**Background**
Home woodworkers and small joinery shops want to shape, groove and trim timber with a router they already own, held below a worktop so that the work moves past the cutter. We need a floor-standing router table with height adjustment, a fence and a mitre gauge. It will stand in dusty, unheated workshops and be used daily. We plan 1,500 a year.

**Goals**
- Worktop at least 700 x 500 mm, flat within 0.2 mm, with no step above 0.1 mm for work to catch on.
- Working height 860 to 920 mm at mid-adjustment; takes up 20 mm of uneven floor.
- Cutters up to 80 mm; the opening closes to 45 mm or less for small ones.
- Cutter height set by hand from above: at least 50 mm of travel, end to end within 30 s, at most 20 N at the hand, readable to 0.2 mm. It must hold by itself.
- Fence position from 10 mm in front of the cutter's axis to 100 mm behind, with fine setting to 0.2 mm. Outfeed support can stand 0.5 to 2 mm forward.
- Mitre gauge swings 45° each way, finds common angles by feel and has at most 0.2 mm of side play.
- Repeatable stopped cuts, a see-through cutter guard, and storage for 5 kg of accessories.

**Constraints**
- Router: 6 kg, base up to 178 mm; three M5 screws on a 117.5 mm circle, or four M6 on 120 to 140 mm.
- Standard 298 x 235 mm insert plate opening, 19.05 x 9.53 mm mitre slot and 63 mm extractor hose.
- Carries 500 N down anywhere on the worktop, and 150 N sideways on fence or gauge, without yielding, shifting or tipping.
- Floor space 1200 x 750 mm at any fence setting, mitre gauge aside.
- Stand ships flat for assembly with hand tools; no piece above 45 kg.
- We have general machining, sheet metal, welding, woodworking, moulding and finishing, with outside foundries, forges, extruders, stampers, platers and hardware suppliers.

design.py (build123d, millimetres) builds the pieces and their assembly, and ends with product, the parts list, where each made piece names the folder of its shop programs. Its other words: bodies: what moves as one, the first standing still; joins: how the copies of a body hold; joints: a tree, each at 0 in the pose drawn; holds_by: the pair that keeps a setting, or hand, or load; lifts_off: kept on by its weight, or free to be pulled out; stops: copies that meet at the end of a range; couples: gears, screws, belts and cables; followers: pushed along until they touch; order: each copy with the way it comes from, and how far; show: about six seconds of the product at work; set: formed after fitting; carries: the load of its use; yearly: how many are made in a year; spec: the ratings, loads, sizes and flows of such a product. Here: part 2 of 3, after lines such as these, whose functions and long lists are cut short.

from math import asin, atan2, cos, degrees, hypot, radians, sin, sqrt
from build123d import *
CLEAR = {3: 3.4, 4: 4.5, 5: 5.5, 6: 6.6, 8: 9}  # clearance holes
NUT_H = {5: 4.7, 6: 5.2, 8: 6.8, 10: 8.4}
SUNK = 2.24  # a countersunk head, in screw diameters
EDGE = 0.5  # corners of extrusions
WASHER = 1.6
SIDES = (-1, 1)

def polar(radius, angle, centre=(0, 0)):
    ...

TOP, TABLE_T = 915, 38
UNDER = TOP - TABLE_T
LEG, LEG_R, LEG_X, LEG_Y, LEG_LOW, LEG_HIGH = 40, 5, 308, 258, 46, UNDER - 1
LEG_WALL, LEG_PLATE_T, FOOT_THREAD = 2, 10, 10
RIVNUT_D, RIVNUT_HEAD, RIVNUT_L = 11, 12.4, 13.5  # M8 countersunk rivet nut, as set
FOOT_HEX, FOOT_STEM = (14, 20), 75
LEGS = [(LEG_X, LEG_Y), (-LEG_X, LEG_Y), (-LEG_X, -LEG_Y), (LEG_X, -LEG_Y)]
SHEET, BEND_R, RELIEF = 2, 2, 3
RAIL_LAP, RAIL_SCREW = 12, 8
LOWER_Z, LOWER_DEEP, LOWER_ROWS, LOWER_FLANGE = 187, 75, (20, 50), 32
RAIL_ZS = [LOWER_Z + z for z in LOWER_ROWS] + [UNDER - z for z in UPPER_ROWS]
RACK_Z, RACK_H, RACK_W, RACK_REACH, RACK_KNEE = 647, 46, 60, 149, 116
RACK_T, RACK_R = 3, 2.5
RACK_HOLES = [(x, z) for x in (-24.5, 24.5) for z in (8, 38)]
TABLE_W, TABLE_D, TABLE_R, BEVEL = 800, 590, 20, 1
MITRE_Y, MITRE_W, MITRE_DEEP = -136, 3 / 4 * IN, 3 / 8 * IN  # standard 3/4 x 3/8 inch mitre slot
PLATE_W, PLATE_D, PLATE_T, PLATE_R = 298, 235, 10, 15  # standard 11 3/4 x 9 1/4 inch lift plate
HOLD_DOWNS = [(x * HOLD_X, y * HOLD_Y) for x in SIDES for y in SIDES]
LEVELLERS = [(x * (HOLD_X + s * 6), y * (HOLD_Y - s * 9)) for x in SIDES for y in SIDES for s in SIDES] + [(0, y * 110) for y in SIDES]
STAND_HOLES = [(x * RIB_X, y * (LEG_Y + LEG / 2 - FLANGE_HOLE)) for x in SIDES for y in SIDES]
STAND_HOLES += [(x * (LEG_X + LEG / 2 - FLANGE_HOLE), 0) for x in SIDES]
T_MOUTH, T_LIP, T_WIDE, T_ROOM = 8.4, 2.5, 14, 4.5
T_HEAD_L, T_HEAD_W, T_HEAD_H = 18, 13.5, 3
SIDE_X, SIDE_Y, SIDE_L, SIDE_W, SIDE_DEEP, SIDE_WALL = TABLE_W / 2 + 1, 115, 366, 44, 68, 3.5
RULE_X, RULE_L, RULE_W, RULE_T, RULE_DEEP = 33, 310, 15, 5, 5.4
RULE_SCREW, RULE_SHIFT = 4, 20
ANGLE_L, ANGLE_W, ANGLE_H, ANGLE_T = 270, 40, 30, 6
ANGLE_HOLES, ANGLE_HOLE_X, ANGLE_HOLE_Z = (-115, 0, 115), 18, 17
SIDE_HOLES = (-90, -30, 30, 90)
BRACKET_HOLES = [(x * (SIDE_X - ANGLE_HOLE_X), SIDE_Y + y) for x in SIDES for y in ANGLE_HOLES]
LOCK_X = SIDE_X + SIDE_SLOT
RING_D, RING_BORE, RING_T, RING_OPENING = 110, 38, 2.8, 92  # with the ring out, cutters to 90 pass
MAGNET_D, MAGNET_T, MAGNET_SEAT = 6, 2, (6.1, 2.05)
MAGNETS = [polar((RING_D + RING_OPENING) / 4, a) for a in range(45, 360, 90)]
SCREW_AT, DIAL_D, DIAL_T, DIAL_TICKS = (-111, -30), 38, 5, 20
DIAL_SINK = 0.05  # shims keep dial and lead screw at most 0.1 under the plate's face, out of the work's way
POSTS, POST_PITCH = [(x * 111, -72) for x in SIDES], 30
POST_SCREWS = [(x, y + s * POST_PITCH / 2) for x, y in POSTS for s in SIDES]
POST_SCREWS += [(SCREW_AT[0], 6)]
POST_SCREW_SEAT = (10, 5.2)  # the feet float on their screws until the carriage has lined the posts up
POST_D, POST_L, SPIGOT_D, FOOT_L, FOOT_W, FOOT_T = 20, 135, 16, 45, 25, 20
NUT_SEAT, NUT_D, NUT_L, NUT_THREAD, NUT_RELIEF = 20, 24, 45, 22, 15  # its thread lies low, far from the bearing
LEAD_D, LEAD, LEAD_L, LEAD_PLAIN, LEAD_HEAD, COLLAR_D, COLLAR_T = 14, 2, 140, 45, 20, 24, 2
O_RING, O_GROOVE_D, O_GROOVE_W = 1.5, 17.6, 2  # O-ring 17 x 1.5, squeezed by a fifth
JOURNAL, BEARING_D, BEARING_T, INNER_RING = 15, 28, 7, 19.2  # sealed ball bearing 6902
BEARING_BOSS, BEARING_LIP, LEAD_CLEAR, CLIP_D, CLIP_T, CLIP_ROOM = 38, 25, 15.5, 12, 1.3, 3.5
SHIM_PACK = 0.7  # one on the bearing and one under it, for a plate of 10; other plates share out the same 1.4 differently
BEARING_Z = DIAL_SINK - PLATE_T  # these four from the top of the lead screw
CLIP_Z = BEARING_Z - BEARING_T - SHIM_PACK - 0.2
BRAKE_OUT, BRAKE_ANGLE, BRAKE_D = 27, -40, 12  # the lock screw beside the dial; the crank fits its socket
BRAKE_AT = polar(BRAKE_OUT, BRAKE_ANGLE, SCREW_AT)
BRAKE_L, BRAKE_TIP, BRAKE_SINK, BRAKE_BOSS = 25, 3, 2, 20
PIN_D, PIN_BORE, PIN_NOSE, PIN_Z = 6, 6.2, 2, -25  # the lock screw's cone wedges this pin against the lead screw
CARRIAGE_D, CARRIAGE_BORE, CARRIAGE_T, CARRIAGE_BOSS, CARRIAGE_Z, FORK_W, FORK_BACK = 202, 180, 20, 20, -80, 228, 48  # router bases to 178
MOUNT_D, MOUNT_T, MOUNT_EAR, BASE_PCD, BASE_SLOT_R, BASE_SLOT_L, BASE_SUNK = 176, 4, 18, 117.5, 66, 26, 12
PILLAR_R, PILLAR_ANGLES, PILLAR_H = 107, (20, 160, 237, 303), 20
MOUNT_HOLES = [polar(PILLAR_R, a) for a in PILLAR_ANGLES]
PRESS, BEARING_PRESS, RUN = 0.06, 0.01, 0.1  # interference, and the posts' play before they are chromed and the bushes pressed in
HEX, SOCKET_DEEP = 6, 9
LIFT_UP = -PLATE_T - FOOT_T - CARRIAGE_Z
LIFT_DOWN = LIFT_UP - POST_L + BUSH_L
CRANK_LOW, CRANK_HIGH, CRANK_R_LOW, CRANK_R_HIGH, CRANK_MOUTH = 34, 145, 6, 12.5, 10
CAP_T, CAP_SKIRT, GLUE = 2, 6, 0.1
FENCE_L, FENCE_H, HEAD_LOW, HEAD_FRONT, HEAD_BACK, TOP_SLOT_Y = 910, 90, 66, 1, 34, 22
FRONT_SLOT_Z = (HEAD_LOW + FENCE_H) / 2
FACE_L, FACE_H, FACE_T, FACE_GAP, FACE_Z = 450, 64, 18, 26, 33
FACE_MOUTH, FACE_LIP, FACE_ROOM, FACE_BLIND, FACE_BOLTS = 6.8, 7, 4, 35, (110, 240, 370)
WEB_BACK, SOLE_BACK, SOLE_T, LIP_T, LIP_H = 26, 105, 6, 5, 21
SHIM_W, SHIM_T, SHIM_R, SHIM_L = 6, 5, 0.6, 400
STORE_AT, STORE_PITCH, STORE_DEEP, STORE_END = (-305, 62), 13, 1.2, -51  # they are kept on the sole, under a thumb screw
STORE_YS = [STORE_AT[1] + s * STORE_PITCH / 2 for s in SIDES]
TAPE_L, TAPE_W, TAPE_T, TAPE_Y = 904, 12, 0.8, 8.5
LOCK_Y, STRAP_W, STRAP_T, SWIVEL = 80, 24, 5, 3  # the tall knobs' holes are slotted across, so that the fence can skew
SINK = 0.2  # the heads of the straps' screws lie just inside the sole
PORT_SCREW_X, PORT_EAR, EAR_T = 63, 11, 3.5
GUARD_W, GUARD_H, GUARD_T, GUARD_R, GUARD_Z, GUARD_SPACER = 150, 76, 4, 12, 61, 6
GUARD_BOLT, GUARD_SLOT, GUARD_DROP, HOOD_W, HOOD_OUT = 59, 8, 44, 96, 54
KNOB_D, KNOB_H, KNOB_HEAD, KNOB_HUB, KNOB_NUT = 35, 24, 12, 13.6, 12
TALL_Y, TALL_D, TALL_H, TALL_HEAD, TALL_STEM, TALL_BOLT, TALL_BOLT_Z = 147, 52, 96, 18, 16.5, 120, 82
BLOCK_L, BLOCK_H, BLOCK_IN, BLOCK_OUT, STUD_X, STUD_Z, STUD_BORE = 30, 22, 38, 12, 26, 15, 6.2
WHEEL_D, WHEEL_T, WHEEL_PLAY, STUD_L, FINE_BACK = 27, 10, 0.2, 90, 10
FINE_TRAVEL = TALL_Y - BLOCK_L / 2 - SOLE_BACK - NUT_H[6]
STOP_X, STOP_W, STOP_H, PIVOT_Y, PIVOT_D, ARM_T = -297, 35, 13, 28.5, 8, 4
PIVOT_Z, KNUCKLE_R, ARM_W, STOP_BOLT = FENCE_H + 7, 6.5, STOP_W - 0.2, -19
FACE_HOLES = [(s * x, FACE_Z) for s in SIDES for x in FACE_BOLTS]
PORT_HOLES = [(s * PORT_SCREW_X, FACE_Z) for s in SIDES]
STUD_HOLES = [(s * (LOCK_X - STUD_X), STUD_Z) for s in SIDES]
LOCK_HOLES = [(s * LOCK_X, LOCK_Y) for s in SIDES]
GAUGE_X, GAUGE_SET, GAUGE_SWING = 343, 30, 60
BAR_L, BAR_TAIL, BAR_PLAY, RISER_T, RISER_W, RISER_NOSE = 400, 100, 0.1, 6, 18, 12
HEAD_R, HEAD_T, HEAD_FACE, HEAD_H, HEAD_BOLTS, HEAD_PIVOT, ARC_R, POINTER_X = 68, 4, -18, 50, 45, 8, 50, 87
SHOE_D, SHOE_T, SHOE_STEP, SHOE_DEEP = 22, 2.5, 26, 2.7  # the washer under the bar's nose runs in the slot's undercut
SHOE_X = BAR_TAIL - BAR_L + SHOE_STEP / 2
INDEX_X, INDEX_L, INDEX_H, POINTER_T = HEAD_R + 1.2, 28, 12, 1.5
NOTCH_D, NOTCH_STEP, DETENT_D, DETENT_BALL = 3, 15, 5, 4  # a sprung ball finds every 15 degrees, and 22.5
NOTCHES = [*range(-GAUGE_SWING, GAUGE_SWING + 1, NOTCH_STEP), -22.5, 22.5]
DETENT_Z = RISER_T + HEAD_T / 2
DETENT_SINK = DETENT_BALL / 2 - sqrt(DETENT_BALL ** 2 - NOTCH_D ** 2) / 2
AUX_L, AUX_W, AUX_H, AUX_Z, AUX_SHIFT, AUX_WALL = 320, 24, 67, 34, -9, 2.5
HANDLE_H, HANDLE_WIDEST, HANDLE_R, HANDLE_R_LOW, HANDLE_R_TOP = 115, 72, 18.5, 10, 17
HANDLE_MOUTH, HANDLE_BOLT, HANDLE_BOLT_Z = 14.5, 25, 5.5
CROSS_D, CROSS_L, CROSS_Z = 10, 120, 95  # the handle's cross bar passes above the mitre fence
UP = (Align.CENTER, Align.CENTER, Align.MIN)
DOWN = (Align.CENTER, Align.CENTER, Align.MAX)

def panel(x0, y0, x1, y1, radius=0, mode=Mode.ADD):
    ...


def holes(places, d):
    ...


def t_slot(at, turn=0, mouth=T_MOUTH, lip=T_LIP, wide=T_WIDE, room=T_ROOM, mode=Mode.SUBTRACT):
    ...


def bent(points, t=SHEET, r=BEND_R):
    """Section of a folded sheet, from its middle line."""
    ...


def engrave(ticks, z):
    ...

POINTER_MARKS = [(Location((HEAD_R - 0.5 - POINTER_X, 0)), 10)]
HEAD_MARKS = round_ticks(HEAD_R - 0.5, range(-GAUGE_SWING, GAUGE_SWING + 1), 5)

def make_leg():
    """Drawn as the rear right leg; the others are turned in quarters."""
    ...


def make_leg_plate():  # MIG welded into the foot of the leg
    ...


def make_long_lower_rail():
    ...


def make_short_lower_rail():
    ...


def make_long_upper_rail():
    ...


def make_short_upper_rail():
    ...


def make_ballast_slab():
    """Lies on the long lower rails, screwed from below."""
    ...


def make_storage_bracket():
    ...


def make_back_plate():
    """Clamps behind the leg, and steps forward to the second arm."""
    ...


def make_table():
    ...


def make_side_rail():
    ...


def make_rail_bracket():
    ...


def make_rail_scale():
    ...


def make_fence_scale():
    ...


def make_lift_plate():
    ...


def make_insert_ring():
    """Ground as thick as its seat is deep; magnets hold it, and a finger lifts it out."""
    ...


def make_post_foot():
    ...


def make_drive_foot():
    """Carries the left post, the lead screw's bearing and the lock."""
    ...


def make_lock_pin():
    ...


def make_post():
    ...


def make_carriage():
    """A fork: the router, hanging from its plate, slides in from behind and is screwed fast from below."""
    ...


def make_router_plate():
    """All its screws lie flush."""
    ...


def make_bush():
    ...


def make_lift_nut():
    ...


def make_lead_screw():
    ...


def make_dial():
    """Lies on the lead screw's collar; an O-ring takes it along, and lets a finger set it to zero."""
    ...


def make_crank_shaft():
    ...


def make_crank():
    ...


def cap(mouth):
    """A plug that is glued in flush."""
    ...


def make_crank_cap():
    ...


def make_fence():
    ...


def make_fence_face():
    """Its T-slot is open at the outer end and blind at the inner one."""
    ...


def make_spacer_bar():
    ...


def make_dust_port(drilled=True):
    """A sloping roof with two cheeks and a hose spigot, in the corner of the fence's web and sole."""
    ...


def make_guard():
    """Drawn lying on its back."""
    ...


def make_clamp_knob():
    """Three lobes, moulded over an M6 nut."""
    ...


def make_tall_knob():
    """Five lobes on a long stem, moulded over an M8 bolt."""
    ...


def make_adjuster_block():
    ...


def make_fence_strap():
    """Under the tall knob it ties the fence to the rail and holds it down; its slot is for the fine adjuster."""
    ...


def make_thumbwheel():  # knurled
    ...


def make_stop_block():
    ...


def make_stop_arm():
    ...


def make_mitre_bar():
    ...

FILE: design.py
def make_mitre_riser():
    with BuildPart() as riser:
        with BuildSketch():
            panel(-RISER_NOSE, -RISER_W / 2, HEAD_R - 1, RISER_W / 2, 2)
            for x, d in ((0, HEAD_PIVOT + 0.3), (ARC_R, CLEAR[8])):
                holes([(x, 0)], d)
        extrude(amount=RISER_T)
    return riser.part

def make_mitre_head():
    with BuildPart() as head:
        with BuildSketch(Plane.XZ):
            x = HEAD_FACE + HEAD_T / 2
            add(bent([(x, HEAD_H), (x, HEAD_T / 2), (0, HEAD_T / 2)], HEAD_T, HEAD_T))
        extrude(amount=HEAD_R, both=True)
        fillet(head.edges().filter_by(Axis.X).group_by(Axis.Z)[-1], 8)
        with BuildSketch():
            Circle(HEAD_R)
            panel(0, -HEAD_R, HEAD_R, HEAD_R, mode=Mode.INTERSECT)
            with BuildLine(mode=Mode.PRIVATE):
                reach = GAUGE_SWING - degrees((CLEAR[8] - 8) / 2 / ARC_R)
                arc = CenterArc((0, 0), ARC_R, -reach, 2 * reach)
            SlotArc(arc, CLEAR[8], mode=Mode.SUBTRACT)
            holes([polar(HEAD_R, a) for a in NOTCHES], NOTCH_D)
        extrude(amount=HEAD_T)
        Hole(HEAD_PIVOT / 2)
        with Locations(Plane.YZ), Locations(*[(s * HEAD_BOLTS, AUX_Z - RISER_T) for s in SIDES]):
            Hole(CLEAR[6] / 2)
        engrave(HEAD_MARKS, HEAD_T)
    return head.part


def make_index_block():
    """Swivelled about its screw before that is tightened, it sets the detent square."""
    with BuildPart() as block:
        with BuildSketch():
            panel(INDEX_X, -RISER_W / 2, INDEX_X + INDEX_L, RISER_W / 2)
            holes([(POINTER_X, 0)], CLEAR[5])
        extrude(amount=INDEX_H)
        with Locations(Plane.YZ.offset(INDEX_X)), Locations((0, DETENT_Z)):
            Hole(DETENT_D / 2, POINTER_X - INDEX_X)
    return block.part


def make_pointer():
    with BuildPart() as pointer:
        with BuildSketch() as plan:
            tip, half = HEAD_R - 1 - POINTER_X, RISER_W / 2 - 1
            Polygon((tip, -0.4), (-half, -half), (half, -half), (half, half), (-half, half), (tip, 0.4), align=None)
            fillet(plan.vertices().group_by(Axis.X)[-1], 4)
            holes([(0, 0)], CLEAR[5])
        extrude(amount=POINTER_T)
        engrave(POINTER_MARKS, POINTER_T)
    return pointer.part


def mitre_fence_section():
    back = T_LIP + T_ROOM + AUX_WALL
    with BuildSketch() as section:
        panel(-AUX_W, -AUX_H / 2, 0, AUX_H / 2)
        panel(AUX_WALL - AUX_W, AUX_WALL - AUX_H / 2, -AUX_WALL, AUX_H / 2 - back, mode=Mode.SUBTRACT)
        panel(-back, -T_WIDE / 2 - AUX_WALL, 0, T_WIDE / 2 + AUX_WALL)
        panel(-AUX_W, -AUX_WALL / 2, 0, AUX_WALL / 2)
        t_slot((0, 0), -90)
        t_slot((-AUX_W / 2, AUX_H / 2))
        fillet(section.vertices(), EDGE)
    return section.sketch


def make_mitre_fence():
    with BuildPart() as fence:
        with BuildSketch(Plane.XZ):
            add(mitre_fence_section())
        extrude(amount=AUX_L / 2, both=True)
    return fence.part


def make_mitre_handle():
    """A hollow barrel, moulded over an M8 bolt."""
    floor = HANDLE_BOLT_Z + HEX_H[8]
    with BuildPart() as handle:
        with BuildSketch(Plane.XZ):
            with BuildLine():
                widest = (HANDLE_R, HANDLE_WIDEST)
                TangentArc(widest, (HANDLE_R_LOW, 0), tangent=(-0.012, -1))
                TangentArc(widest, (HANDLE_R_TOP, HANDLE_H), tangent=(-0.012, 1))
                seat, waist = (HANDLE_MOUTH, HANDLE_H - CAP_SKIRT), (HANDLE_MOUTH - 1, HANDLE_WIDEST - 12)
                Polyline((HANDLE_R_TOP, HANDLE_H), (HANDLE_MOUTH, HANDLE_H), seat, (HANDLE_MOUTH - 0.5, seat[1]), waist)
                TangentArc(waist, (HANDLE_R_LOW - 1.5, floor), tangent=(-0.012, -1))
                Polyline((HANDLE_R_LOW - 1.5, floor), (0, floor), (0, 0), (HANDLE_R_LOW, 0))
            make_face()
        revolve()
        fillet(handle.faces().sort_by(Axis.Z)[-1].outer_wire().edges(), 2)
        add(Pos(0, 0, HANDLE_BOLT_Z) * hex_bolt(8, HANDLE_BOLT), mode=Mode.SUBTRACT)
        with Locations(Plane.YZ), Locations((0, CROSS_Z)):
            Hole((CROSS_D - PRESS) / 2)
    return handle.part


def make_cross_bar():
    """Pressed through the handle, to tighten it by."""
    with BuildPart() as bar:
        Cylinder(CROSS_D / 2, CROSS_L)
        chamfer(bar.edges().filter_by(GeomType.CIRCLE), 1)
    return bar.part


def make_handle_cap():
    return cap(HANDLE_MOUTH)


# Bought parts
FLATS = {5: 8, 6: 10, 8: 13, 10: 16}
HEX_H = {6: 4, 8: 5.3}
KEY = {4: 2.5, 5: 3, 6: 4, 8: 5}


def stack(*steps, bore=0, key=0):
    """Round steps along z, each (diameter, from, to); a bore, or a key's socket in the top."""
    with BuildPart() as part:
        for d, low, high in steps:
            with Locations((0, 0, low)):
                Cylinder(d / 2, high - low, align=UP)
        if bore:
            Hole(bore / 2)
        if key:
            socket(key, steps[-1][2])
    return part.part


def socket(key, top):
    with Locations((0, 0, top)):
        add(Solid.extrude(Face(Wire.make_polygon([p.position for p in PolarLocations(key / 3 ** 0.5, 6).local_locations])), (0, 0, -0.55 * key)), mode=Mode.SUBTRACT)


def button_screw(d, length, flange=0):
    rim, high = 1.75 * d / 2, 0.55 * d + (flange > 0) * 0.5
    with BuildPart() as screw:
        with BuildSketch(Plane.XZ):
            with BuildLine():
                Polyline((0.35 * d, high), (0, high), (0, -length), (d / 2, -length), (d / 2, 0), (rim, 0), (rim, 0.1 * d))
                RadiusArc((0.35 * d, high), (rim, 0.1 * d), 0.8 * d)
            make_face()
        revolve()
        if flange:
            Cylinder(flange / 2, 1.3, align=UP)
        socket(KEY[d], high)
    return screw.part


def sunk_screw(d, length):
    with BuildPart() as screw:
        Cylinder(d / 2, length, align=DOWN)
        Cone(d / 2, SUNK * d / 2, (SUNK - 1) * d / 2, align=DOWN)
        socket(KEY[d], 0)
    return screw.part


def hexagon(d, high):
    with BuildPart() as part:
        with BuildSketch():
            RegularPolygon(FLATS[d] / 2, 6, major_radius=False)
        extrude(amount=high)
    return part.part


def hex_bolt(d, length):
    with BuildPart() as bolt:
        add(hexagon(d, HEX_H[d]))
        Cylinder(d / 2, length, align=DOWN)
    return bolt.part


def nut(d, collar=0):
    with BuildPart() as part:
        add(hexagon(d, NUT_H[d]))
        if collar:
            Cylinder(0.47 * FLATS[d], collar, align=UP)
        Hole(d / 2)
    return part.part


def t_bolt(length):
    with BuildPart() as bolt:
        with BuildSketch():
            RectangleRounded(T_HEAD_L, T_HEAD_W, T_HEAD_W / 2 - 0.1)
        extrude(amount=-T_HEAD_H)
        Cylinder(3, length, align=UP)
    return bolt.part


def standoff(d, length):
    with BuildPart() as part:
        add(hexagon(d, length))
        Hole(d / 2)
    return part.part


def lock_screw():
    point = (BRAKE_D - BRAKE_TIP) / 2
    with BuildPart() as screw:
        Cylinder(BRAKE_D / 2, BRAKE_L, align=DOWN)
        chamfer(screw.edges().sort_by(Axis.Z)[0], point)
        with BuildSketch():
            RegularPolygon((HEX + 0.1) / 2, 6, major_radius=False)
        extrude(amount=-8, mode=Mode.SUBTRACT)
    return screw.part


def slot_washer():
    with BuildPart() as washer:
        Cylinder(SHOE_D / 2, SHOE_T, align=DOWN)
        CounterSinkHole(CLEAR[4] / 2, SUNK * 4 / 2, counter_sink_angle=90)
    return washer.part


def detent_body():
    with BuildPart() as body:
        add(stack((DETENT_D + 0.08, -5, 0), (DETENT_D + 0.6, 0, 1)))  # sold oversize, for an H7 hole
        Hole(DETENT_BALL / 2 + 0.05, 4.5)
    return body.part


def square_nut():
    with BuildPart() as part:
        Box(FLATS[8], FLATS[8], 6.5, align=DOWN)
        Hole(4)
    return part.part


def e_clip():
    with BuildPart() as clip:
        with BuildSketch():
            Circle(11.7)
            holes([(0, 0)], CLIP_D)
            panel(0, -5.2, 12, 5.2, mode=Mode.SUBTRACT)
        extrude(amount=CLIP_T)
    return clip.part


def levelling_foot():
    with BuildPart() as foot:
        Cylinder(21, 10, align=UP)
        fillet(foot.edges().filter_by(GeomType.CIRCLE), 3)
        with Locations((0, 0, 10)):
            Cone(17, 9, FOOT_HEX[0] - 10, align=UP)
        add(Pos(0, 0, FOOT_HEX[0]) * hexagon(8, FOOT_HEX[1] - FOOT_HEX[0]))
        Cylinder(FOOT_THREAD / 2, FOOT_STEM, align=UP)
    return foot.part

def rivet_nut():
    with BuildPart() as part:
        Cylinder(RIVNUT_D / 2, RIVNUT_L, align=DOWN)
        Cone(RIVNUT_D / 2, RIVNUT_HEAD / 2, (RIVNUT_HEAD - RIVNUT_D) / 2, align=DOWN)
        with Locations((0, 0, -LEG_WALL)):
            Cylinder(RIVNUT_D / 2 + 1.2, 1.5, align=DOWN)
        Hole(RAIL_SCREW / 2)
    return part.part


def copies(name, *numbers):
    return [f"{name}-{n}" for n in (numbers if len(numbers) != 1 else range(1, numbers[0] + 1))]


if __name__ == "__main__":
    top = Pos(0, 0, TOP)
    flip, forward, backward = Rot(180, 0, 0), Rot(90, 0, 0), Rot(-90, 0, 0)  # turn +z down, to the front, to the back
    legs = [Pos(at) * Rot(0, 0, 90 * i) for i, at in enumerate(LEGS)]
    long_sides = [Rot(0, 0, a) * Pos(0, -LEG_Y - LEG / 2) for a in (0, 180)]
    short_sides = [Rot(0, 0, a) * Pos(0, -LEG_X - LEG / 2) for a in (90, 270)]
    rail_holes = [p * Rot(0, 0, a) * Pos(0, LEG / 2, z) * backward for z in RAIL_ZS for p in legs for a in (0, -90)]
    lower, upper = Pos(0, 0, LOWER_Z), Pos(0, 0, UNDER) * Rot(0, 180, 0)
    rack = Pos(-LEG_X, -LEG_Y, RACK_Z)
    sides = [top * Pos(0, SIDE_Y) * Rot(0, 0, a) * Pos(SIDE_X, 0) for a in (180, 0)]

    drive, carriage = top * Pos(*SCREW_AT, -DIAL_SINK), top * Pos(0, 0, CARRIAGE_Z)
    blocks = [top * Pos(s * LOCK_X, TALL_Y) * Rot(0, 0, 90 - 90 * s) for s in SIDES]
    straps = [top * Pos(s * LOCK_X, TALL_Y, BLOCK_H) for s in SIDES]
    mount = carriage * Pos(0, 0, PILLAR_H + MOUNT_T)
    studs = [top * Pos(x, 0, z) * backward for x, z in STUD_HOLES]
    stop = top * Pos(STOP_X, 0)
    pivot = stop * Pos(0, PIVOT_Y, PIVOT_Z) * Rot(0, 90, 0)
    gauge = top * Pos(GAUGE_X, MITRE_Y)
    head = gauge * Rot(0, 0, GAUGE_SET)
    handle = gauge * Pos(ARC_R, 0, RISER_T + HEAD_T)
    shoe = gauge * Pos(SHOE_X, 0, SHOE_DEEP - SHOE_T - MITRE_DEEP) * flip
    aux_bolts = [head * Pos(HEAD_FACE, s * HEAD_BOLTS, AUX_Z) * Rot(0, 90, 0) * Rot(0, 0, 90) for s in SIDES]
    # Each clamp: the face that its T-bolt pulls on, the grip up to its washer, and the turn of its knob
    clamps = [(top * Pos(x, FACE_T - FACE_LIP, z) * backward, WEB_BACK - FACE_T + FACE_LIP, 90) for x, z in FACE_HOLES]
    clamps += [(top * Pos(s * GUARD_BOLT, HEAD_FRONT + T_LIP, FRONT_SLOT_Z) * forward, T_LIP + GUARD_SPACER + GUARD_T, a) for s, a in zip(SIDES, (30, 55))]
    clamps += [(stop * Pos(STOP_BOLT, TOP_SLOT_Y, FENCE_H - T_LIP), T_LIP + STOP_H, 50)]
    seats = [place * Pos(0, 0, grip) * Rot(0, 0, turn) for place, grip, turn in clamps] + [top * Pos(x, y, BLOCK_H + STRAP_T) for x, y in LOCK_HOLES]
    knobs = [place * Pos(0, 0, WASHER) for place in seats]

    leg, leg_plate, foot, rail_screw = make_leg(), make_leg_plate(), levelling_foot(), button_screw(RAIL_SCREW, 16, 17)
    long_lower, short_lower, long_upper, short_upper = make_long_lower_rail(), make_short_lower_rail(), make_long_upper_rail(), make_short_upper_rail()
    side_rail, rail_bracket, rail_scale = make_side_rail(), make_rail_bracket(), make_rail_scale()
    post, bush, face, spacer_bar, strap = make_post(), make_bush(), make_fence_face(), make_spacer_bar(), make_fence_strap()
    knob, tall_knob, block, wheel = make_clamp_knob(), make_tall_knob(), make_adjuster_block(), make_thumbwheel()
    cap_screw, nut_6, washer_6 = stack((6, -16, 0), (10, 0, 6), key=5), nut(6), stack((12, 0, WASHER), bore=6.4)
    washer_8 = stack((16, 0, WASHER), bore=8.4)
    long_t_bolt, leveller, rivnut, large_washer = t_bolt(35), hex_bolt(6, 40), rivet_nut(), stack((18, 0, WASHER), bore=6.4)

    assembly = Compound(children=[
        *[p * leg for p in legs],  # Leg
        *[p * Pos(0, 0, LEG_LOW) * leg_plate for p in legs],  # Leg plate
        *[p * foot for p in legs],  # Levelling foot
        *[p * Pos(0, 0, LEG_LOW) * flip * nut(FOOT_THREAD) for p in legs],  # Foot nut
        *[p * lower * long_lower for p in long_sides],  # Long lower rail
        *[p * lower * short_lower for p in short_sides],  # Short lower rail
        *[p * upper * long_upper for p in long_sides],  # Long upper rail
        *[p * upper * short_upper for p in short_sides],  # Short upper rail
        *[p * rivnut for p in rail_holes],  # Rivet nut
        *[p * Pos(0, 0, SHEET) * rail_screw for p in rail_holes],  # Rail screw
        Pos(0, 0, LOWER_Z + SHEET) * make_ballast_slab(),  # Ballast slab-1
        *[Pos(x, y, LOWER_Z) * flip * washer_6 for x, y in STAND_HOLES[:4]],  # Ballast washer
        *[Pos(x, y, LOWER_Z - WASHER) * flip * stack((6, -12, 0), (10, 0, 6), key=5) for x, y in STAND_HOLES[:4]],  # Ballast screw
        rack * Pos(0, -LEG / 2) * make_storage_bracket(),  # Storage bracket-1
        rack * Pos(0, LEG / 2) * make_back_plate(),  # Back plate-1
        *[rack * Pos(x, -LEG / 2 - RACK_T, z) * forward * button_screw(5, 55) for x, z in RACK_HOLES],  # Bracket screw
        *[rack * Pos(x, LEG / 2 + RACK_T, z) * backward * nut(5, 6.2) for x, z in RACK_HOLES],  # Bracket nut
        top * make_table(),  # Table-1
        *[Pos(x, y, UNDER - SHEET) * flip * washer_6 for x, y in STAND_HOLES],  # Table washer
        *[Pos(x, y, UNDER - SHEET - WASHER) * flip * cap_screw for x, y in STAND_HOLES],  # Table screw
        *[Pos(x, y, UNDER - ANGLE_T) * flip * cap_screw for x, y in BRACKET_HOLES],  # Table screw
        *[top * Pos(x, y, -PLATE_T - 40) * flip * leveller for x, y in LEVELLERS],  # Levelling screw
        *[Pos(x, y, UNDER) * flip * nut_6 for x, y in LEVELLERS],  # Levelling nut
        *[p * Pos(0, 0, -TABLE_T) * Rot(0, 180, 0) * rail_bracket for p in sides],  # Rail bracket
        *[p * side_rail for p in sides],  # Side rail
        *[p * Pos(SIDE_WALL, y, -TABLE_T - ANGLE_HOLE_Z) * Rot(0, 90, 0) * button_screw(6, 10) for p in sides for y in SIDE_HOLES],  # Side rail screw
        *[p * Pos(RULE_X - RULE_W / 2, 0, -RULE_DEEP) * Rot(0, 0, -90) * rail_scale for p in sides],  # Rail scale
        *[p * Pos(RULE_X, 0, -RULE_T - SIDE_WALL) * flip * stack((RULE_SCREW, -8, 0), (8, 0, 6), (16, 6, 9.5)) for p in sides],  # Scale screw
        top * make_lift_plate(),  # Lift plate-1
        *[top * Pos(p) * sunk_screw(6, 25) for p in HOLD_DOWNS],  # Hold-down screw
        top * make_insert_ring(),  # Insert ring-1
        *[top * Pos(x, y, -RING_T - MAGNET_SEAT[1]) * stack((MAGNET_D, 0, MAGNET_T)) for x, y in MAGNETS],  # Ring magnet
        top * Pos(0, 0, -PLATE_T) * make_drive_foot(),  # Drive foot-1
        top * Pos(*POSTS[1], -PLATE_T) * make_post_foot(),  # Post foot-1
        *[top * Pos(x, y, -POST_SCREW_SEAT[1]) * stack((5, -16, 0), (8.5, 0, 5), key=4) for x, y in POST_SCREWS],  # Post screw
        *[top * Pos(x, y, -PLATE_T - FOOT_T) * post for x, y in POSTS],  # Post
        *[top * Pos(x, y, -PLATE_T - FOOT_T - POST_L) * stack((24, -2, 0), bore=8.4) for x, y in POSTS],  # Stop washer
        *[top * Pos(x, y, -PLATE_T - FOOT_T - POST_L - 2) * flip * button_screw(8, 16) for x, y in POSTS],  # Stop screw
        drive * make_lead_screw(),  # Lead screw-1
        drive * make_dial(),  # Dial-1
        drive * Pos(0, 0, -DIAL_T / 2) * Torus((17 + O_RING) / 2, O_RING / 2),  # Dial O-ring-1
        drive * Pos(0, 0, BEARING_Z - BEARING_T) * stack((INNER_RING, 0, BEARING_T), bore=JOURNAL),  # Inner ring-1
        drive * Pos(0, 0, BEARING_Z - BEARING_T) * stack((BEARING_D, 0, BEARING_T), bore=INNER_RING + 0.5),  # Outer ring-1
        *[drive * Pos(0, 0, z) * stack((INNER_RING - 0.2, 0, SHIM_PACK), bore=JOURNAL + 0.1) for z in (BEARING_Z, BEARING_Z - BEARING_T - SHIM_PACK)],  # Shim pack
        drive * Pos(0, 0, CLIP_Z - CLIP_T) * e_clip(),  # E-clip-1
        carriage * make_carriage(),  # Carriage-1
        *[carriage * Pos(p) * bush for p in POSTS],  # Bush
        carriage * Pos(SCREW_AT) * make_lift_nut(),  # Lift nut-1
        mount * make_router_plate(),  # Router plate-1
        *[carriage * Pos(p) * standoff(5, PILLAR_H) for p in MOUNT_HOLES],  # Pillar
        *[mount * Pos(p) * sunk_screw(5, 12) for p in MOUNT_HOLES],  # Pillar screw
        *[carriage * Pos(x, y, -CARRIAGE_T) * flip * stack((5, -30, 0), (8.5, 0, 5), key=4) for x, y in MOUNT_HOLES],  # Router plate screw
        top * Pos(*BRAKE_AT, -BRAKE_SINK) * lock_screw(),  # Lock screw-1
        top * Pos(*polar(LEAD_D / 2, BRAKE_ANGLE, SCREW_AT), PIN_Z) * Rot(0, 0, BRAKE_ANGLE) * Rot(0, 90, 0) * make_lock_pin(),  # Lock pin-1
        drive * make_crank_shaft(),  # Crank shaft-1
        drive * make_crank(),  # Crank-1
        drive * Pos(0, 0, CRANK_HIGH) * make_crank_cap(),  # Crank cap-1
        top * make_fence(),  # Fence-1
        top * Pos(0, TAPE_Y - TAPE_W / 2, FENCE_H - TAPE_T - 0.1) * make_fence_scale(),  # Fence scale-1
        *[top * Pos(s * FACE_GAP, 0, FACE_Z) * Rot(0, 90 - 90 * s, 0) * face for s in SIDES],  # Fence face
        *[top * Pos(STORE_END - SHIM_L / 2, y, SOLE_T - STORE_DEEP + SHIM_W / 2) * spacer_bar for y in STORE_YS],  # Spacer bar
        top * Pos(*STORE_AT, SOLE_T - STORE_DEEP + SHIM_W) * stack((5, -10, 0), (20, 0, 4)),  # Spacer screw-1
        top * Pos(0, WEB_BACK, SOLE_T) * make_dust_port(),  # Dust port-1
        *[top * Pos(x, WEB_BACK + EAR_T, z) * backward * large_washer for x, z in PORT_HOLES],  # Port washer
        *[top * Pos(x, WEB_BACK + EAR_T + WASHER, z) * backward * button_screw(6, 12) for x, z in PORT_HOLES],  # Port screw
        top * Pos(0, HEAD_FRONT - GUARD_SPACER, GUARD_Z) * forward * make_guard(),  # Guard-1
        *[top * Pos(s * GUARD_BOLT, HEAD_FRONT, FRONT_SLOT_Z) * forward * stack((18, 0, GUARD_SPACER), bore=6.4) for s in SIDES],  # Guard spacer
        *[p * long_t_bolt for p, _, _ in clamps],  # T-bolt
        *[p * large_washer for p in seats],  # Knob washer
        *[p * knob for p in knobs],  # Clamp knob
        *[p * Pos(0, 0, KNOB_NUT) * nut_6 for p in knobs],  # Knob nut
        *[top * Pos(x, y, SINK) * flip * sunk_screw(6, 50) for x, y in LOCK_HOLES],  # Strap screw
        *[top * Pos(x, y, SOLE_T) * standoff(6, BLOCK_H - SOLE_T) for x, y in LOCK_HOLES],  # Strap pillar
        *[p * strap for p in straps],  # Fence strap
        *[p * block for p in blocks],  # Adjuster block
        *[p * Pos(0, 0, TALL_Y) * wheel for p in studs],  # Thumbwheel
        *[p * Pos(0, 0, SOLE_BACK - LIP_T - 7) * flip * stack((6, -STUD_L, 0)) for p in studs],  # Adjuster screw
        *[p * Pos(0, 0, y) * nut_6 for y in (SOLE_BACK, SOLE_BACK - LIP_T - NUT_H[6]) for p in studs],  # Adjuster nut
        *[p * Pos(0, 0, TALL_Y + BLOCK_L / 2 + FINE_BACK) * nut(6, 7) for p in studs],  # End nut
        *[p * Pos(0, 0, -T_LIP) * square_nut() for p in blocks],  # Sliding nut
        *[p * Pos(0, 0, STRAP_T) * washer_8 for p in straps],  # Tall knob washer
        *[p * Pos(0, 0, BLOCK_H + STRAP_T + WASHER) * tall_knob for p in blocks],  # Tall knob
        *[p * Pos(0, 0, BLOCK_H + STRAP_T + WASHER + TALL_BOLT_Z) * hex_bolt(8, TALL_BOLT) for p in blocks],  # Tall knob bolt
        stop * make_stop_block(),  # Stop block-1
        pivot * washer_6,  # Seat washer-1
        stop * Pos(WASHER + 0.1, 0) * make_stop_arm(),  # Stop arm-1
        pivot * Pos(0, 0, WASHER) * stack((6, -11, 0), (PIVOT_D - 0.04, 0, STOP_W), (13, STOP_W, STOP_W + 5.5), key=4),  # Stop pivot-1
        gauge * make_mitre_bar(),  # Mitre bar-1
        shoe * slot_washer(),  # Slot washer-1
        shoe * sunk_screw(4, 8),  # Slot washer screw-1
        gauge * make_mitre_riser(),  # Mitre riser-1
        head * Pos(0, 0, RISER_T) * make_mitre_head(),  # Mitre head-1
        gauge * stack((6, -8, 0), (HEAD_PIVOT - 0.04, 0, 12), (13, 12, 15.1), key=4),  # Mitre pivot-1
        gauge * Pos(0, 0, RISER_T + HEAD_T) * washer_8,  # Pivot washer-1
        gauge * make_index_block(),  # Index block-1
        gauge * Pos(INDEX_X, 0, DETENT_Z) * Rot(0, -90, 0) * detent_body(),  # Detent body-1
        gauge * Pos(HEAD_R + DETENT_BALL / 2 - DETENT_SINK, 0, DETENT_Z) * Sphere(DETENT_BALL / 2),  # Detent ball-1
        gauge * Pos(POINTER_X, 0, INDEX_H) * make_pointer(),  # Pointer-1
        gauge * Pos(POINTER_X, 0, INDEX_H + POINTER_T) * button_screw(5, 20),  # Pointer screw-1
        handle * washer_8,  # Handle washer-1
        handle * Pos(0, 0, WASHER) * make_mitre_handle(),  # Mitre handle-1
        handle * Pos(0, 0, WASHER + CROSS_Z) * Rot(0, 90, 0) * make_cross_bar(),  # Cross bar-1
        handle * Pos(0, 0, WASHER + HANDLE_BOLT_Z) * hex_bolt(8, HANDLE_BOLT),  # Handle bolt-1

        handle * Pos(0, 0, WASHER + HANDLE_H) * make_handle_cap(),  # Handle cap-1
        head * Pos(HEAD_FACE, AUX_SHIFT, AUX_Z) * make_mitre_fence(),  # Mitre fence-1
        *[p * Pos(0, 0, -T_LIP) * t_bolt(20) for p in aux_bolts],  # Mitre T-bolt
        *[p * Pos(0, 0, HEAD_T) * washer_6 for p in aux_bolts],  # Mitre washer
        *[p * Pos(0, 0, HEAD_T + WASHER) * stack((12, 0, 7.8), (24, 7.8, 13.8), bore=6) for p in aux_bolts],  # Knurled nut
    ])

BLUE, ANODISED, NYLON = "#0a5cae paint", "#1446a8 anodised aluminium", "#2e2e30 plastic"
STEEL, EXTRUDED, PLATE = "mild steel S235", "aluminium 6063-T6", "aluminium 6061-T6"

MADE = {
    "Leg": (STEEL, BLUE), "Leg plate": (STEEL, BLUE), "Long lower rail": (STEEL, BLUE), "Short lower rail": (STEEL, BLUE),
    "Long upper rail": (STEEL, BLUE), "Short upper rail": (STEEL, BLUE),
    "Storage bracket": ("structural steel S355", "black paint"), "Back plate": ("structural steel S355", "black paint"),
    "Table": ("cast iron", "steel"),  # the top is ground and oiled, the rest painted black
    "Rail bracket": (STEEL, "black paint"), "Ballast slab": (STEEL, "black paint"),
    "Side rail": (EXTRUDED, "#232325 anodised aluminium"), "Rail scale": (PLATE, "aluminium"),
    "Lift plate": (PLATE, "#6f7fb5 anodised aluminium"), "Insert ring": (STEEL, "#7f8cba zinc steel"),
    "Post foot": (PLATE, "aluminium"), "Drive foot": (PLATE, "aluminium"), "Post": ("steel C45", "chrome"),
    "Lead screw": ("stainless steel 303", "stainless steel"), "Lock pin": ("brass C360", "brass"),
    "Dial": (PLATE, "aluminium"), "Carriage": (PLATE, "aluminium"), "Router plate": (STEEL, "zinc steel"),
    "Bush": ("phosphor bronze", "bronze"), "Lift nut": ("phosphor bronze", "bronze"),
    "Crank shaft": ("alloy steel 42CrMo4", "zinc steel"), "Crank": ("PA6-GF30", NYLON), "Crank cap": ("PA6", NYLON),
    "Fence": (EXTRUDED, ANODISED), "Fence scale": ("aluminium 5052-H32", "aluminium"),
    "Fence face": ("MDF", "white paint"),  # faced with melamine
    "Spacer bar": (EXTRUDED, "aluminium"), "Dust port": ("ABS", "black plastic"), "Guard": ("PC", "clear #ff9a00 plastic"),
    "Clamp knob": ("PA6-GF30", NYLON), "Tall knob": ("PA6-GF30", NYLON),
    "Adjuster block": (PLATE, "aluminium"), "Fence strap": (STEEL, "zinc steel"), "Thumbwheel": ("brass C360", "brass"),
    "Stop block": (EXTRUDED, "#55565a anodised aluminium"), "Stop arm": (EXTRUDED, "#8a8b8e anodised aluminium"),
    "Mitre bar": (STEEL, "zinc steel"), "Mitre riser": (STEEL, "blackened steel"), "Mitre head": (STEEL, "zinc steel"),
    "Index block": (STEEL, "blackened steel"), "Pointer": (STEEL, "zinc steel"), "Mitre fence": (EXTRUDED, ANODISED),
    "Cross bar": (STEEL, "zinc steel"), "Mitre handle": ("PA6-GF30", "#4a4a4c plastic"), "Handle cap": ("PA6", "#4a4a4c plastic"),
}
STANDARD = {
    "Foot nut": "ISO4032 M10", "Bracket screw": "ISO7380 M5x55", "Bracket nut": "ISO7040 M5", "Table washer": "ISO7089 M6",
    "Ballast washer": "ISO7089 M6", "Ballast screw": "ISO4762 M6x12",
    "Table screw": "ISO4762 M6x16", "Levelling screw": "ISO4017 M6x40", "Levelling nut": "ISO4032 M6",
    "Side rail screw": "ISO7380 M6x10", "Hold-down screw": "ISO10642 M6x25", "Pillar screw": "ISO10642 M5x12",
    "Post screw": "ISO4762 M5x16", "Stop screw": "ISO7380 M8x16", "E-clip": "DIN6799 12", "Router plate screw": "ISO4762 M5x30",
    "Port screw": "ISO7380 M6x12", "Knob nut": "ISO4032 M6", "Adjuster screw": "ROD M6x90",
    "Adjuster nut": "ISO4032 M6", "End nut": "ISO7040 M6", "Tall knob washer": "ISO7089 M8", "Tall knob bolt": "ISO4017 M8x120",
    "Pointer screw": "ISO7380 M5x20", "Handle washer": "ISO7089 M8", "Handle bolt": "ISO4017 M8x25", "Knurled nut": "DIN466 M6",
    "Mitre washer": "ISO7089 M6", "Pivot washer": "ISO7089 M8", "Strap screw": "ISO10642 M6x50", "Slot washer screw": "ISO10642 M4x8",
    "Inner ring": "BEARING 6902", "Outer ring": "BEARING 6902", "Ring magnet": f"MAGNET {MAGNET_D}x{MAGNET_T}",
}


def thread(d, low, high, male=True):
    return {"threads": [{"male": male, "d": d, "pitch": PITCH[d], "from": [0, 0, low], "to": [0, 0, high]}]} if d else {}


def bought(name, d=0, low=0, high=0, male=True, material="steel", finish="zinc steel"):
    return {"bought": name, "material": material, "finish": finish, **thread(d, low, high, male)}


def put(what, way=None, travel=40, **more):
    step = {"put": what if isinstance(what, list) else [what], **more}
    return {**step, "from": list(way), "travel": travel} if way else step


def group(name, *steps):
    return {"group": name, "steps": list(steps)}


def slide(name, on, moves, axis, low, high, at=(0, 0, TOP), **more):
    return {"name": name, "type": "slide", "on": on, "moves": moves, "at": list(at), "axis": list(axis), "range": [low, high], **more}


def hinge(*sizes, **more):
    return {**slide(*sizes, **more), "type": "hinge"}


def screw(*sizes, **more):
    return {**slide(*sizes, **more), "type": "screw"}


def knob_set(*numbers):
    return [f"{name}-{n}" for n in numbers for name in ("Knob washer", "Clamp knob", "Knob nut")]


def clamp(*numbers):
    return [f"T-bolt-{n}" for n in numbers] + knob_set(*numbers)


def all_round(name):
    return [put([f"{name}-{n + 1}" for n in range(32) if OUTWARD[n % 8] == way], way) for way in (FRONT, BACK, LEFT, RIGHT)]


def tighten(way, *numbers):
    return [put([f"Knob washer-{n}" for n in numbers], way), *[put(f"@knob {n}", way) for n in numbers]]


PITCH = {4: 0.7, 5: 0.8, 6: 1, 8: 1.25, 10: 1.5, 12: 1.75, LEAD_D: LEAD}
ABOVE, BELOW, FRONT, BACK, LEFT, RIGHT = (0, 0, 1), (0, 0, -1), (0, -1, 0), (0, 1, 0), (-1, 0, 0), (1, 0, 0)
ALONG, BEHIND = (tuple(Vector(v).rotate(Axis.Z, GAUGE_SET)) for v in (BACK, RIGHT))
OUTWARD = [BACK, RIGHT, LEFT, BACK, FRONT, LEFT, RIGHT, FRONT]  # the outer faces of the four legs
FENCE_FORWARD, FENCE_BACK = (SIDE_Y + s * (SIDE_L + FLATS[8]) / 2 - TALL_Y for s in SIDES)  # where it leaves the rails
FENCE_CLEAR = 135
FACE_OPEN = FACE_BOLTS[0] - T_HEAD_L / 2 - FACE_GAP - FACE_BLIND
EDGE_AT = (HEAD_BACK - PIVOT_Y, PIVOT_Z - FENCE_H)
FLIP = 180 + degrees(atan2(EDGE_AT[1], EDGE_AT[0]) - asin(KNUCKLE_R / hypot(*EDGE_AT)))
CRANK_OUT, AUX_FREE = 120, AUX_L / 2 + HEAD_BOLTS + 1.5 * T_HEAD_L
GUARD_FREE = (FENCE_L + T_HEAD_L) / 2 + GUARD_BOLT
RULE_SET = (RULE_SHIFT + CLEAR[RULE_SCREW] - RULE_SCREW) / 2
FOOT_IN, FOOT_OUT = (mm * 360 / PITCH[FOOT_THREAD] for mm in (LEG_LOW - NUT_H[FOOT_THREAD] - FOOT_HEX[1], FOOT_STEM - LEG_LOW - LEG_PLATE_T))
ADJUSTERS = [(1, -1, "left"), (2, 1, "right")]
DRIVE_AT = (*SCREW_AT, TOP)
THREADS = {"Lead screw": thread(LEAD_D, -LEAD_L, -LEAD_PLAIN), "Lift nut": thread(LEAD_D, -NUT_L, NUT_THREAD - NUT_L, False),
           "Thumbwheel": thread(6, -WHEEL_T / 2, WHEEL_T / 2, False), "Leg plate": thread(FOOT_THREAD, 0, LEG_PLATE_T, False)}

product = {
    "name": "Router table with lift, fence and mitre gauge",
    "yearly": 1500,
    "pieces": {
        **{name: {"folder": name.lower().replace(" ", "_"), "material": material, "finish": finish, **THREADS.get(name, {})} for name, (material, finish) in MADE.items()},
        **{name: {"bought": size, "finish": "blackened steel" if name == "Side rail screw" else "zinc steel"} for name, size in STANDARD.items()},
        "Levelling foot": bought("levelling foot 42 dia, M10 stem", 10, FOOT_HEX[1], FOOT_STEM, finish="chrome"),
        "Rivet nut": {**bought("countersunk steel rivet nut M8, knurled, grip 1 to 3", 8, -RIVNUT_L, 0, male=False), "set": True},
        "Rail screw": bought("flanged button head screw ISO 7380-2 M8x16", 8, 0, -16),
        "Spacer screw": bought("knurled thumb screw DIN 653 M5x10", 5, 0, -10),
        "Scale screw": bought("knurled thumb screw DIN 464 M4x8", 4, 0, -8),
        "Stop washer": bought("large washer ISO 7093 M8"),
        "Knob washer": bought("large washer ISO 7093 M6"),
        "Port washer": bought("large washer ISO 7093 M6"),
        "Dial O-ring": {"bought": "ORING 17x1.5", "material": "rubber NBR", "finish": "black rubber"},
        "Shim pack": bought("steel shim rings 15x19 of 0.5, 0.2 and 0.1, packed 0.7 thick", finish="steel"),
        "Lock screw": bought("cone point set screw ISO 4027 M12x25", BRAKE_D, 0, (BRAKE_D - BRAKE_TIP) / 2 - BRAKE_L),
        "Pillar": bought("steel hexagon standoff M5x20, tapped through", 5, 0, PILLAR_H, male=False),
        "Strap pillar": bought("steel hexagon standoff M6x16, tapped through", 6, 0, BLOCK_H - SOLE_T, male=False),
        "Slot washer": bought("mitre bar T-slot washer 22x2.5, countersunk for M4"),
        **{name: bought("press-in spring ball plunger 5x6, 6 to 12 N", material="stainless steel 304", finish="stainless steel") for name in ("Detent body", "Detent ball")},
        "Guard spacer": bought("nylon spacer 6.4x18x6", material="PA6", finish="black plastic"),
        "T-bolt": bought("T-slot bolt M6x35", 6, 0, 35),
        "Mitre T-bolt": bought("T-slot bolt M6x20", 6, 0, 20),
        "Sliding nut": bought("square nut DIN 557 M8", 8, -6.5, 0, male=False),
        "Seat washer": bought("hardened washer ISO 7089 M6, 300 HV"),  # keeps the stop pivot's shoulder from sinking into the block
        "Stop pivot": bought("shoulder screw ISO 7379 8x35 M6, with locking patch", 6, 0, -11, finish="blackened steel"),
        "Mitre pivot": bought("shoulder screw 8x12 M6, low head, with locking patch", 6, 0, -8),
    },
    "bodies": {
        "frame": ["Table-1"],
        **{f"foot {n}": [f"Levelling foot-{n}"] for n in range(1, 5)},
        **{f"foot nut {n}": [f"Foot nut-{n}"] for n in range(1, 5)},
        **{f"scale {n}": [f"Rail scale-{n}", f"Scale screw-{n}"] for n in (1, 2)},
        "lead screw": ["Lead screw-1", "Dial O-ring-1", "Inner ring-1", "E-clip-1", *copies("Shim pack", 2)], "dial": ["Dial-1"],
        "crank": ["Crank shaft-1", "Crank-1", "Crank cap-1"],
        "carriage": ["Carriage-1", "Lift nut-1", "Router plate-1", *copies("Bush", 2), *[c for name in ("Pillar", "Pillar screw", "Router plate screw") for c in copies(name, 4)]],
        "lock": ["Lock screw-1"],
        **{f"{side} block": [f"{name}-{n}" for name in ("Adjuster block", "Fence strap", "Sliding nut", "Tall knob washer", "Tall knob", "Tall knob bolt")] for n, _, side in ADJUSTERS},
        **{f"{side} wheel": [f"Thumbwheel-{n}"] for n, _, side in ADJUSTERS},
        "fence": ["Fence-1", "Fence scale-1", "Dust port-1", "Spacer screw-1", *clamp(1, 2, 3, 4, 5, 6), *knob_set(10, 11), *copies("Adjuster nut", 4),
                  *[c for name in ("Port washer", "Port screw", "Adjuster screw", "End nut", "Strap screw", "Strap pillar") for c in copies(name, 2)]],
        **{f"spacer {n}": [f"Spacer bar-{n}"] for n in (1, 2)},
        "outfeed face": ["Fence face-1"], "infeed face": ["Fence face-2"],
        "guard bolts": [*clamp(7, 8), *copies("Guard spacer", 2)], "guard": ["Guard-1"],
        "stop": ["Stop block-1", "Seat washer-1", "Stop pivot-1", *clamp(9)], "stop arm": ["Stop arm-1"],
        "mitre bar": ["Mitre bar-1", "Mitre riser-1", "Mitre pivot-1", "Pivot washer-1", "Pointer-1", "Pointer screw-1", "Handle washer-1", "Mitre handle-1", "Handle bolt-1", "Handle cap-1", "Cross bar-1",
                      "Slot washer-1", "Slot washer screw-1", "Index block-1", "Detent body-1"],
        "detent": ["Detent ball-1"],
        "mitre head": ["Mitre head-1", *copies("Mitre T-bolt", 2), *copies("Mitre washer", 2), *copies("Knurled nut", 2)],
        "mitre fence": ["Mitre fence-1"],
    },
    # The lift's fixing screws also go in with thread locker, against the router's shaking
    "joins": [
        *[[f"Leg plate-{n}", f"Leg-{n}", "weld"] for n in range(1, 5)],
        *[[f"Rivet nut-{n + 1}", f"Leg-{n % 8 // 2 + 1}", "stake"] for n in range(32)],
        ["Post-1", "Drive foot-1", "press"], ["Post-2", "Post foot-1", "press"], ["Detent body-1", "Index block-1", "press"],
        ["Inner ring-1", "Lead screw-1", "press"], ["Outer ring-1", "Drive foot-1", "press"],
        *[[magnet, *join] for magnet in copies("Ring magnet", 4) for join in (("Lift plate-1", "glue"), ("Insert ring-1", "magnet"))],
        *[[part, "Carriage-1", "press"] for part in ("Bush-1", "Bush-2", "Lift nut-1")],
        ["E-clip-1", "Lead screw-1", "snap"], ["Fence scale-1", "Fence-1", "glue"],
        ["Crank-1", "Crank shaft-1", "overmould"], ["Crank cap-1", "Crank-1", "glue"],
        ["Mitre handle-1", "Handle bolt-1", "overmould"], ["Handle cap-1", "Mitre handle-1", "glue"], ["Cross bar-1", "Mitre handle-1", "press"],
        *[[f"Clamp knob-{n}", f"Knob nut-{n}", "overmould"] for n in range(1, 12)],
        *[[f"Tall knob-{n}", f"Tall knob bolt-{n}", "overmould"] for n in (1, 2)],
    ],
    "joints": [
        # A foot that is screwed out raises the stand; its range ends with the plate's thread still full
        *[joint for n, at in enumerate(LEGS, 1) for joint in (
            screw(f"foot {n}", "frame", f"foot {n}", BELOW, -FOOT_IN, FOOT_OUT, (*at, LEG_LOW), pitch=PITCH[FOOT_THREAD],
                  holds_by=[f"Foot nut-{n}", f"Leg plate-{n}"], after={f"foot nut {n}": FOOT_IN}),
            screw(f"foot nut {n}", f"foot {n}", f"foot nut {n}", BELOW, 0, FOOT_IN, (*at, LEG_LOW), pitch=PITCH[FOOT_THREAD]))],
        *[slide(f"scale {n}", "frame", f"scale {n}", BACK, -RULE_SET, RULE_SET, (s * (SIDE_X + RULE_X), SIDE_Y, TOP),
                holds_by=[f"Scale screw-{n}", f"Side rail-{n}"]) for n, s in enumerate(SIDES, 1)],
        hinge("crank", "frame", "lead screw", BELOW, LIFT_DOWN * 360 / LEAD, LIFT_UP * 360 / LEAD, DRIVE_AT, holds_by=["Lock pin-1", "Lead screw-1"], after={"lock": 90}),
        slide("lift", "frame", "carriage", ABOVE, LIFT_DOWN, LIFT_UP, (*POSTS[0], TOP + CARRIAGE_Z)),
        screw("lock", "frame", "lock", ABOVE, 0, 8 * 360, (*BRAKE_AT, TOP), pitch=PITCH[BRAKE_D], comes_out=True),
        {"name": "dial", "type": "hinge", "on": "lead screw", "moves": "dial", "at": DRIVE_AT, "axis": ABOVE, "holds_by": ["Dial O-ring-1", "Dial-1"], "lifts_off": True},
        slide("crank out", "lead screw", "crank", ABOVE, 0, CRANK_OUT, DRIVE_AT, comes_out=True),
        # The two tall knobs free and lock the fence. With them tight and a strap's knob loose, the wheel moves that end of the fence
        slide("fence", "frame", "right block", BACK, FENCE_FORWARD, FENCE_BACK, (LOCK_X, TALL_Y, TOP), holds_by=["Sliding nut-2", "Side rail-2"], comes_out=True,
              after={"crank out": CRANK_OUT, "mitre": BAR_L}),
        slide("right fine", "right block", "fence", BACK, -FINE_BACK, FINE_TRAVEL, (LOCK_X - STUD_X, TALL_Y, TOP + STUD_Z), holds_by=["Knob washer-11", "Fence strap-2"], after={"crank out": CRANK_OUT}),
        slide("left fine", "fence", "left block", FRONT, -FINE_BACK, FINE_TRAVEL, (STUD_X - LOCK_X, TALL_Y, TOP + STUD_Z), holds_by=["Knob washer-10", "Fence strap-1"]),
        *[hinge(f"{side} wheel", f"{side} block", f"{side} wheel", FRONT, -FINE_BACK * 360, FINE_TRAVEL * 360, (s * (LOCK_X - STUD_X), TALL_Y, TOP + STUD_Z), after={"crank out": CRANK_OUT})
          for _, s, side in ADJUSTERS],
        slide("outfeed face", "fence", "outfeed face", LEFT, -2 * FACE_GAP, FACE_OPEN, (-FACE_BOLTS[1], FACE_T, TOP + FACE_Z), holds_by=["T-bolt-2", "Fence face-1"]),
        slide("infeed face", "fence", "infeed face", RIGHT, -2 * FACE_GAP, FACE_OPEN, (FACE_BOLTS[1], FACE_T, TOP + FACE_Z), holds_by=["T-bolt-5", "Fence face-2"]),
        *[slide(f"spacer {n}", "fence", f"spacer {n}", LEFT, 0, FENCE_L / 2 + STORE_END, (STORE_AT[0], y, TOP + SOLE_T), holds_by=["Spacer screw-1", f"Spacer bar-{n}"], comes_out=True)
          for n, y in enumerate(STORE_YS, 1)],
        slide("guard along", "fence", "guard bolts", RIGHT, -GUARD_FREE, GUARD_FREE, (0, 0, TOP + FRONT_SLOT_Z), holds_by=["T-bolt-7", "Fence-1"], comes_out=True,
              after={"flip": FLIP, "crank out": CRANK_OUT, "mitre": BAR_L}),
        slide("guard", "guard bolts", "guard", ABOVE, -GUARD_DROP, 0, (0, 0, TOP + FRONT_SLOT_Z), holds_by=["Knob washer-7", "Guard-1"]),
        slide("stop", "fence", "stop", RIGHT, -FENCE_L / 2 - STOP_X, FENCE_L / 2 - STOP_X + STOP_W, (STOP_X, TOP_SLOT_Y, TOP + FENCE_H), holds_by=["Stop block-1", "Fence-1"], comes_out=True, after={"flip": FLIP}),
        hinge("flip", "stop", "stop arm", LEFT, 0, FLIP, (STOP_X, PIVOT_Y, TOP + PIVOT_Z), holds_by="hand"),
        slide("mitre", "frame", "mitre bar", RIGHT, -GAUGE_X - TABLE_W / 2 - BAR_TAIL, BAR_L, (GAUGE_X, MITRE_Y, TOP), comes_out=True, after={"fence": FENCE_CLEAR, "crank out": CRANK_OUT}),
        hinge("mitre angle", "mitre bar", "mitre head", ABOVE, -GAUGE_SWING - GAUGE_SET, GAUGE_SWING - GAUGE_SET, (GAUGE_X, MITRE_Y, TOP), holds_by=["Handle washer-1", "Mitre head-1"], after={"fence": FENCE_CLEAR}),
        slide("detent", "mitre bar", "detent", RIGHT, 0, DETENT_SINK + 0.1, (GAUGE_X + HEAD_R, MITRE_Y, TOP + DETENT_Z)),
        slide("mitre fence", "mitre head", "mitre fence", ALONG, -AUX_FREE, AUX_FREE, (GAUGE_X, MITRE_Y, TOP + AUX_Z), holds_by=["Mitre T-bolt-1", "Mitre fence-1"], comes_out=True, after={"fence": FENCE_CLEAR, "mitre angle": GAUGE_SWING - GAUGE_SET}),
    ],
    "couples": [
        {"follows": "lift", "drive": "crank", "ratio": LEAD / 360, "between": ["Lift nut-1", "Lead screw-1"]},
        *[{"follows": f"{side} fine", "drive": f"{side} wheel", "ratio": PITCH[6] / 360, "between": [f"Adjuster screw-{n}", f"Thumbwheel-{n}"]} for n, _, side in ADJUSTERS],
    ],
    "followers": [{"joint": "detent", "between": ["Detent ball-1", "Mitre head-1"], "toward": -1}],
    "stops": [{"joint": joint, "at": at, "between": [a, b]} for joint, at, a, b in [
        ("lift", LIFT_UP, "Carriage-1", "Drive foot-1"), ("lift", LIFT_DOWN, "Bush-1", "Stop washer-1"),
        *[(f"{side} fine", at, f"{part}-{n}", f"Adjuster block-{n}") for n, _, side in ADJUSTERS for at, part in ((-FINE_BACK, "End nut"), (FINE_TRAVEL, "Adjuster nut"))],
        *[(f"scale {n}", s * RULE_SET, f"Scale screw-{n}", f"Side rail-{n}") for n in (1, 2) for s in SIDES],
        ("outfeed face", FACE_OPEN, "Fence face-1", "T-bolt-1"), ("outfeed face", -2 * FACE_GAP, "Fence face-1", "Fence face-2"),
        ("infeed face", FACE_OPEN, "Fence face-2", "T-bolt-4"), ("infeed face", -2 * FACE_GAP, "Fence face-2", "Fence face-1"),
        ("guard", 0, "Guard-1", "T-bolt-7"), ("guard", -GUARD_DROP, "Guard-1", "T-bolt-7"),
        ("flip", 0, "Stop arm-1", "Fence face-1"), ("flip", FLIP, "Stop arm-1", "Fence-1"),
        ("mitre angle", -GAUGE_SWING - GAUGE_SET, "Mitre head-1", "Handle bolt-1"), ("mitre angle", GAUGE_SWING - GAUGE_SET, "Mitre head-1", "Handle bolt-1"),
    ]],
    # Knobs, handle and crank are moulded round their inserts; carriage and adjusters are wound on along their threads
    "order": [
        *[group(f"leg {n}", put(f"Leg-{n}"), put(f"Leg plate-{n}", BELOW)) for n in range(1, 5)],
        *[put(f"@leg {n}", ABOVE) for n in range(1, 5)],
        *all_round("Rivet nut"),
        *[group(f"foot {n}", put(f"Levelling foot-{n}"), put(f"Foot nut-{n}", ABOVE)) for n in range(1, 5)],
        *[put(f"@foot {n}", BELOW) for n in range(1, 5)],
        *[put([f"{size} lower rail-{n}", f"{size} upper rail-{n}"], way) for size, n, way in (("Long", 1, FRONT), ("Long", 2, BACK), ("Short", 1, RIGHT), ("Short", 2, LEFT))],
        *all_round("Rail screw"),
        put("Ballast slab-1", path=[[0, 0, 80], [0, -600, 0]]), put(copies("Ballast washer", 4), BELOW), put(copies("Ballast screw", 4), BELOW),
        put("Table-1", ABOVE),
        *[put([f"{name}-{n}" for n in numbers], path=[[0, 0, -70], [120 * v for v in way]])
          for name in ("Table washer", "Table screw") for numbers, way in (((1, 3), FRONT), ((2, 4), BACK), ((5,), LEFT), ((6,), RIGHT))],
        put(copies("Rail bracket", 2), BELOW), put(copies("Table screw", 7, 8, 9), BELOW), put(copies("Table screw", 10, 11, 12), BELOW),
        *[group(f"leveller {n}", put(f"Levelling screw-{n}"), put(f"Levelling nut-{n}", ABOVE)) for n in range(1, 11)],
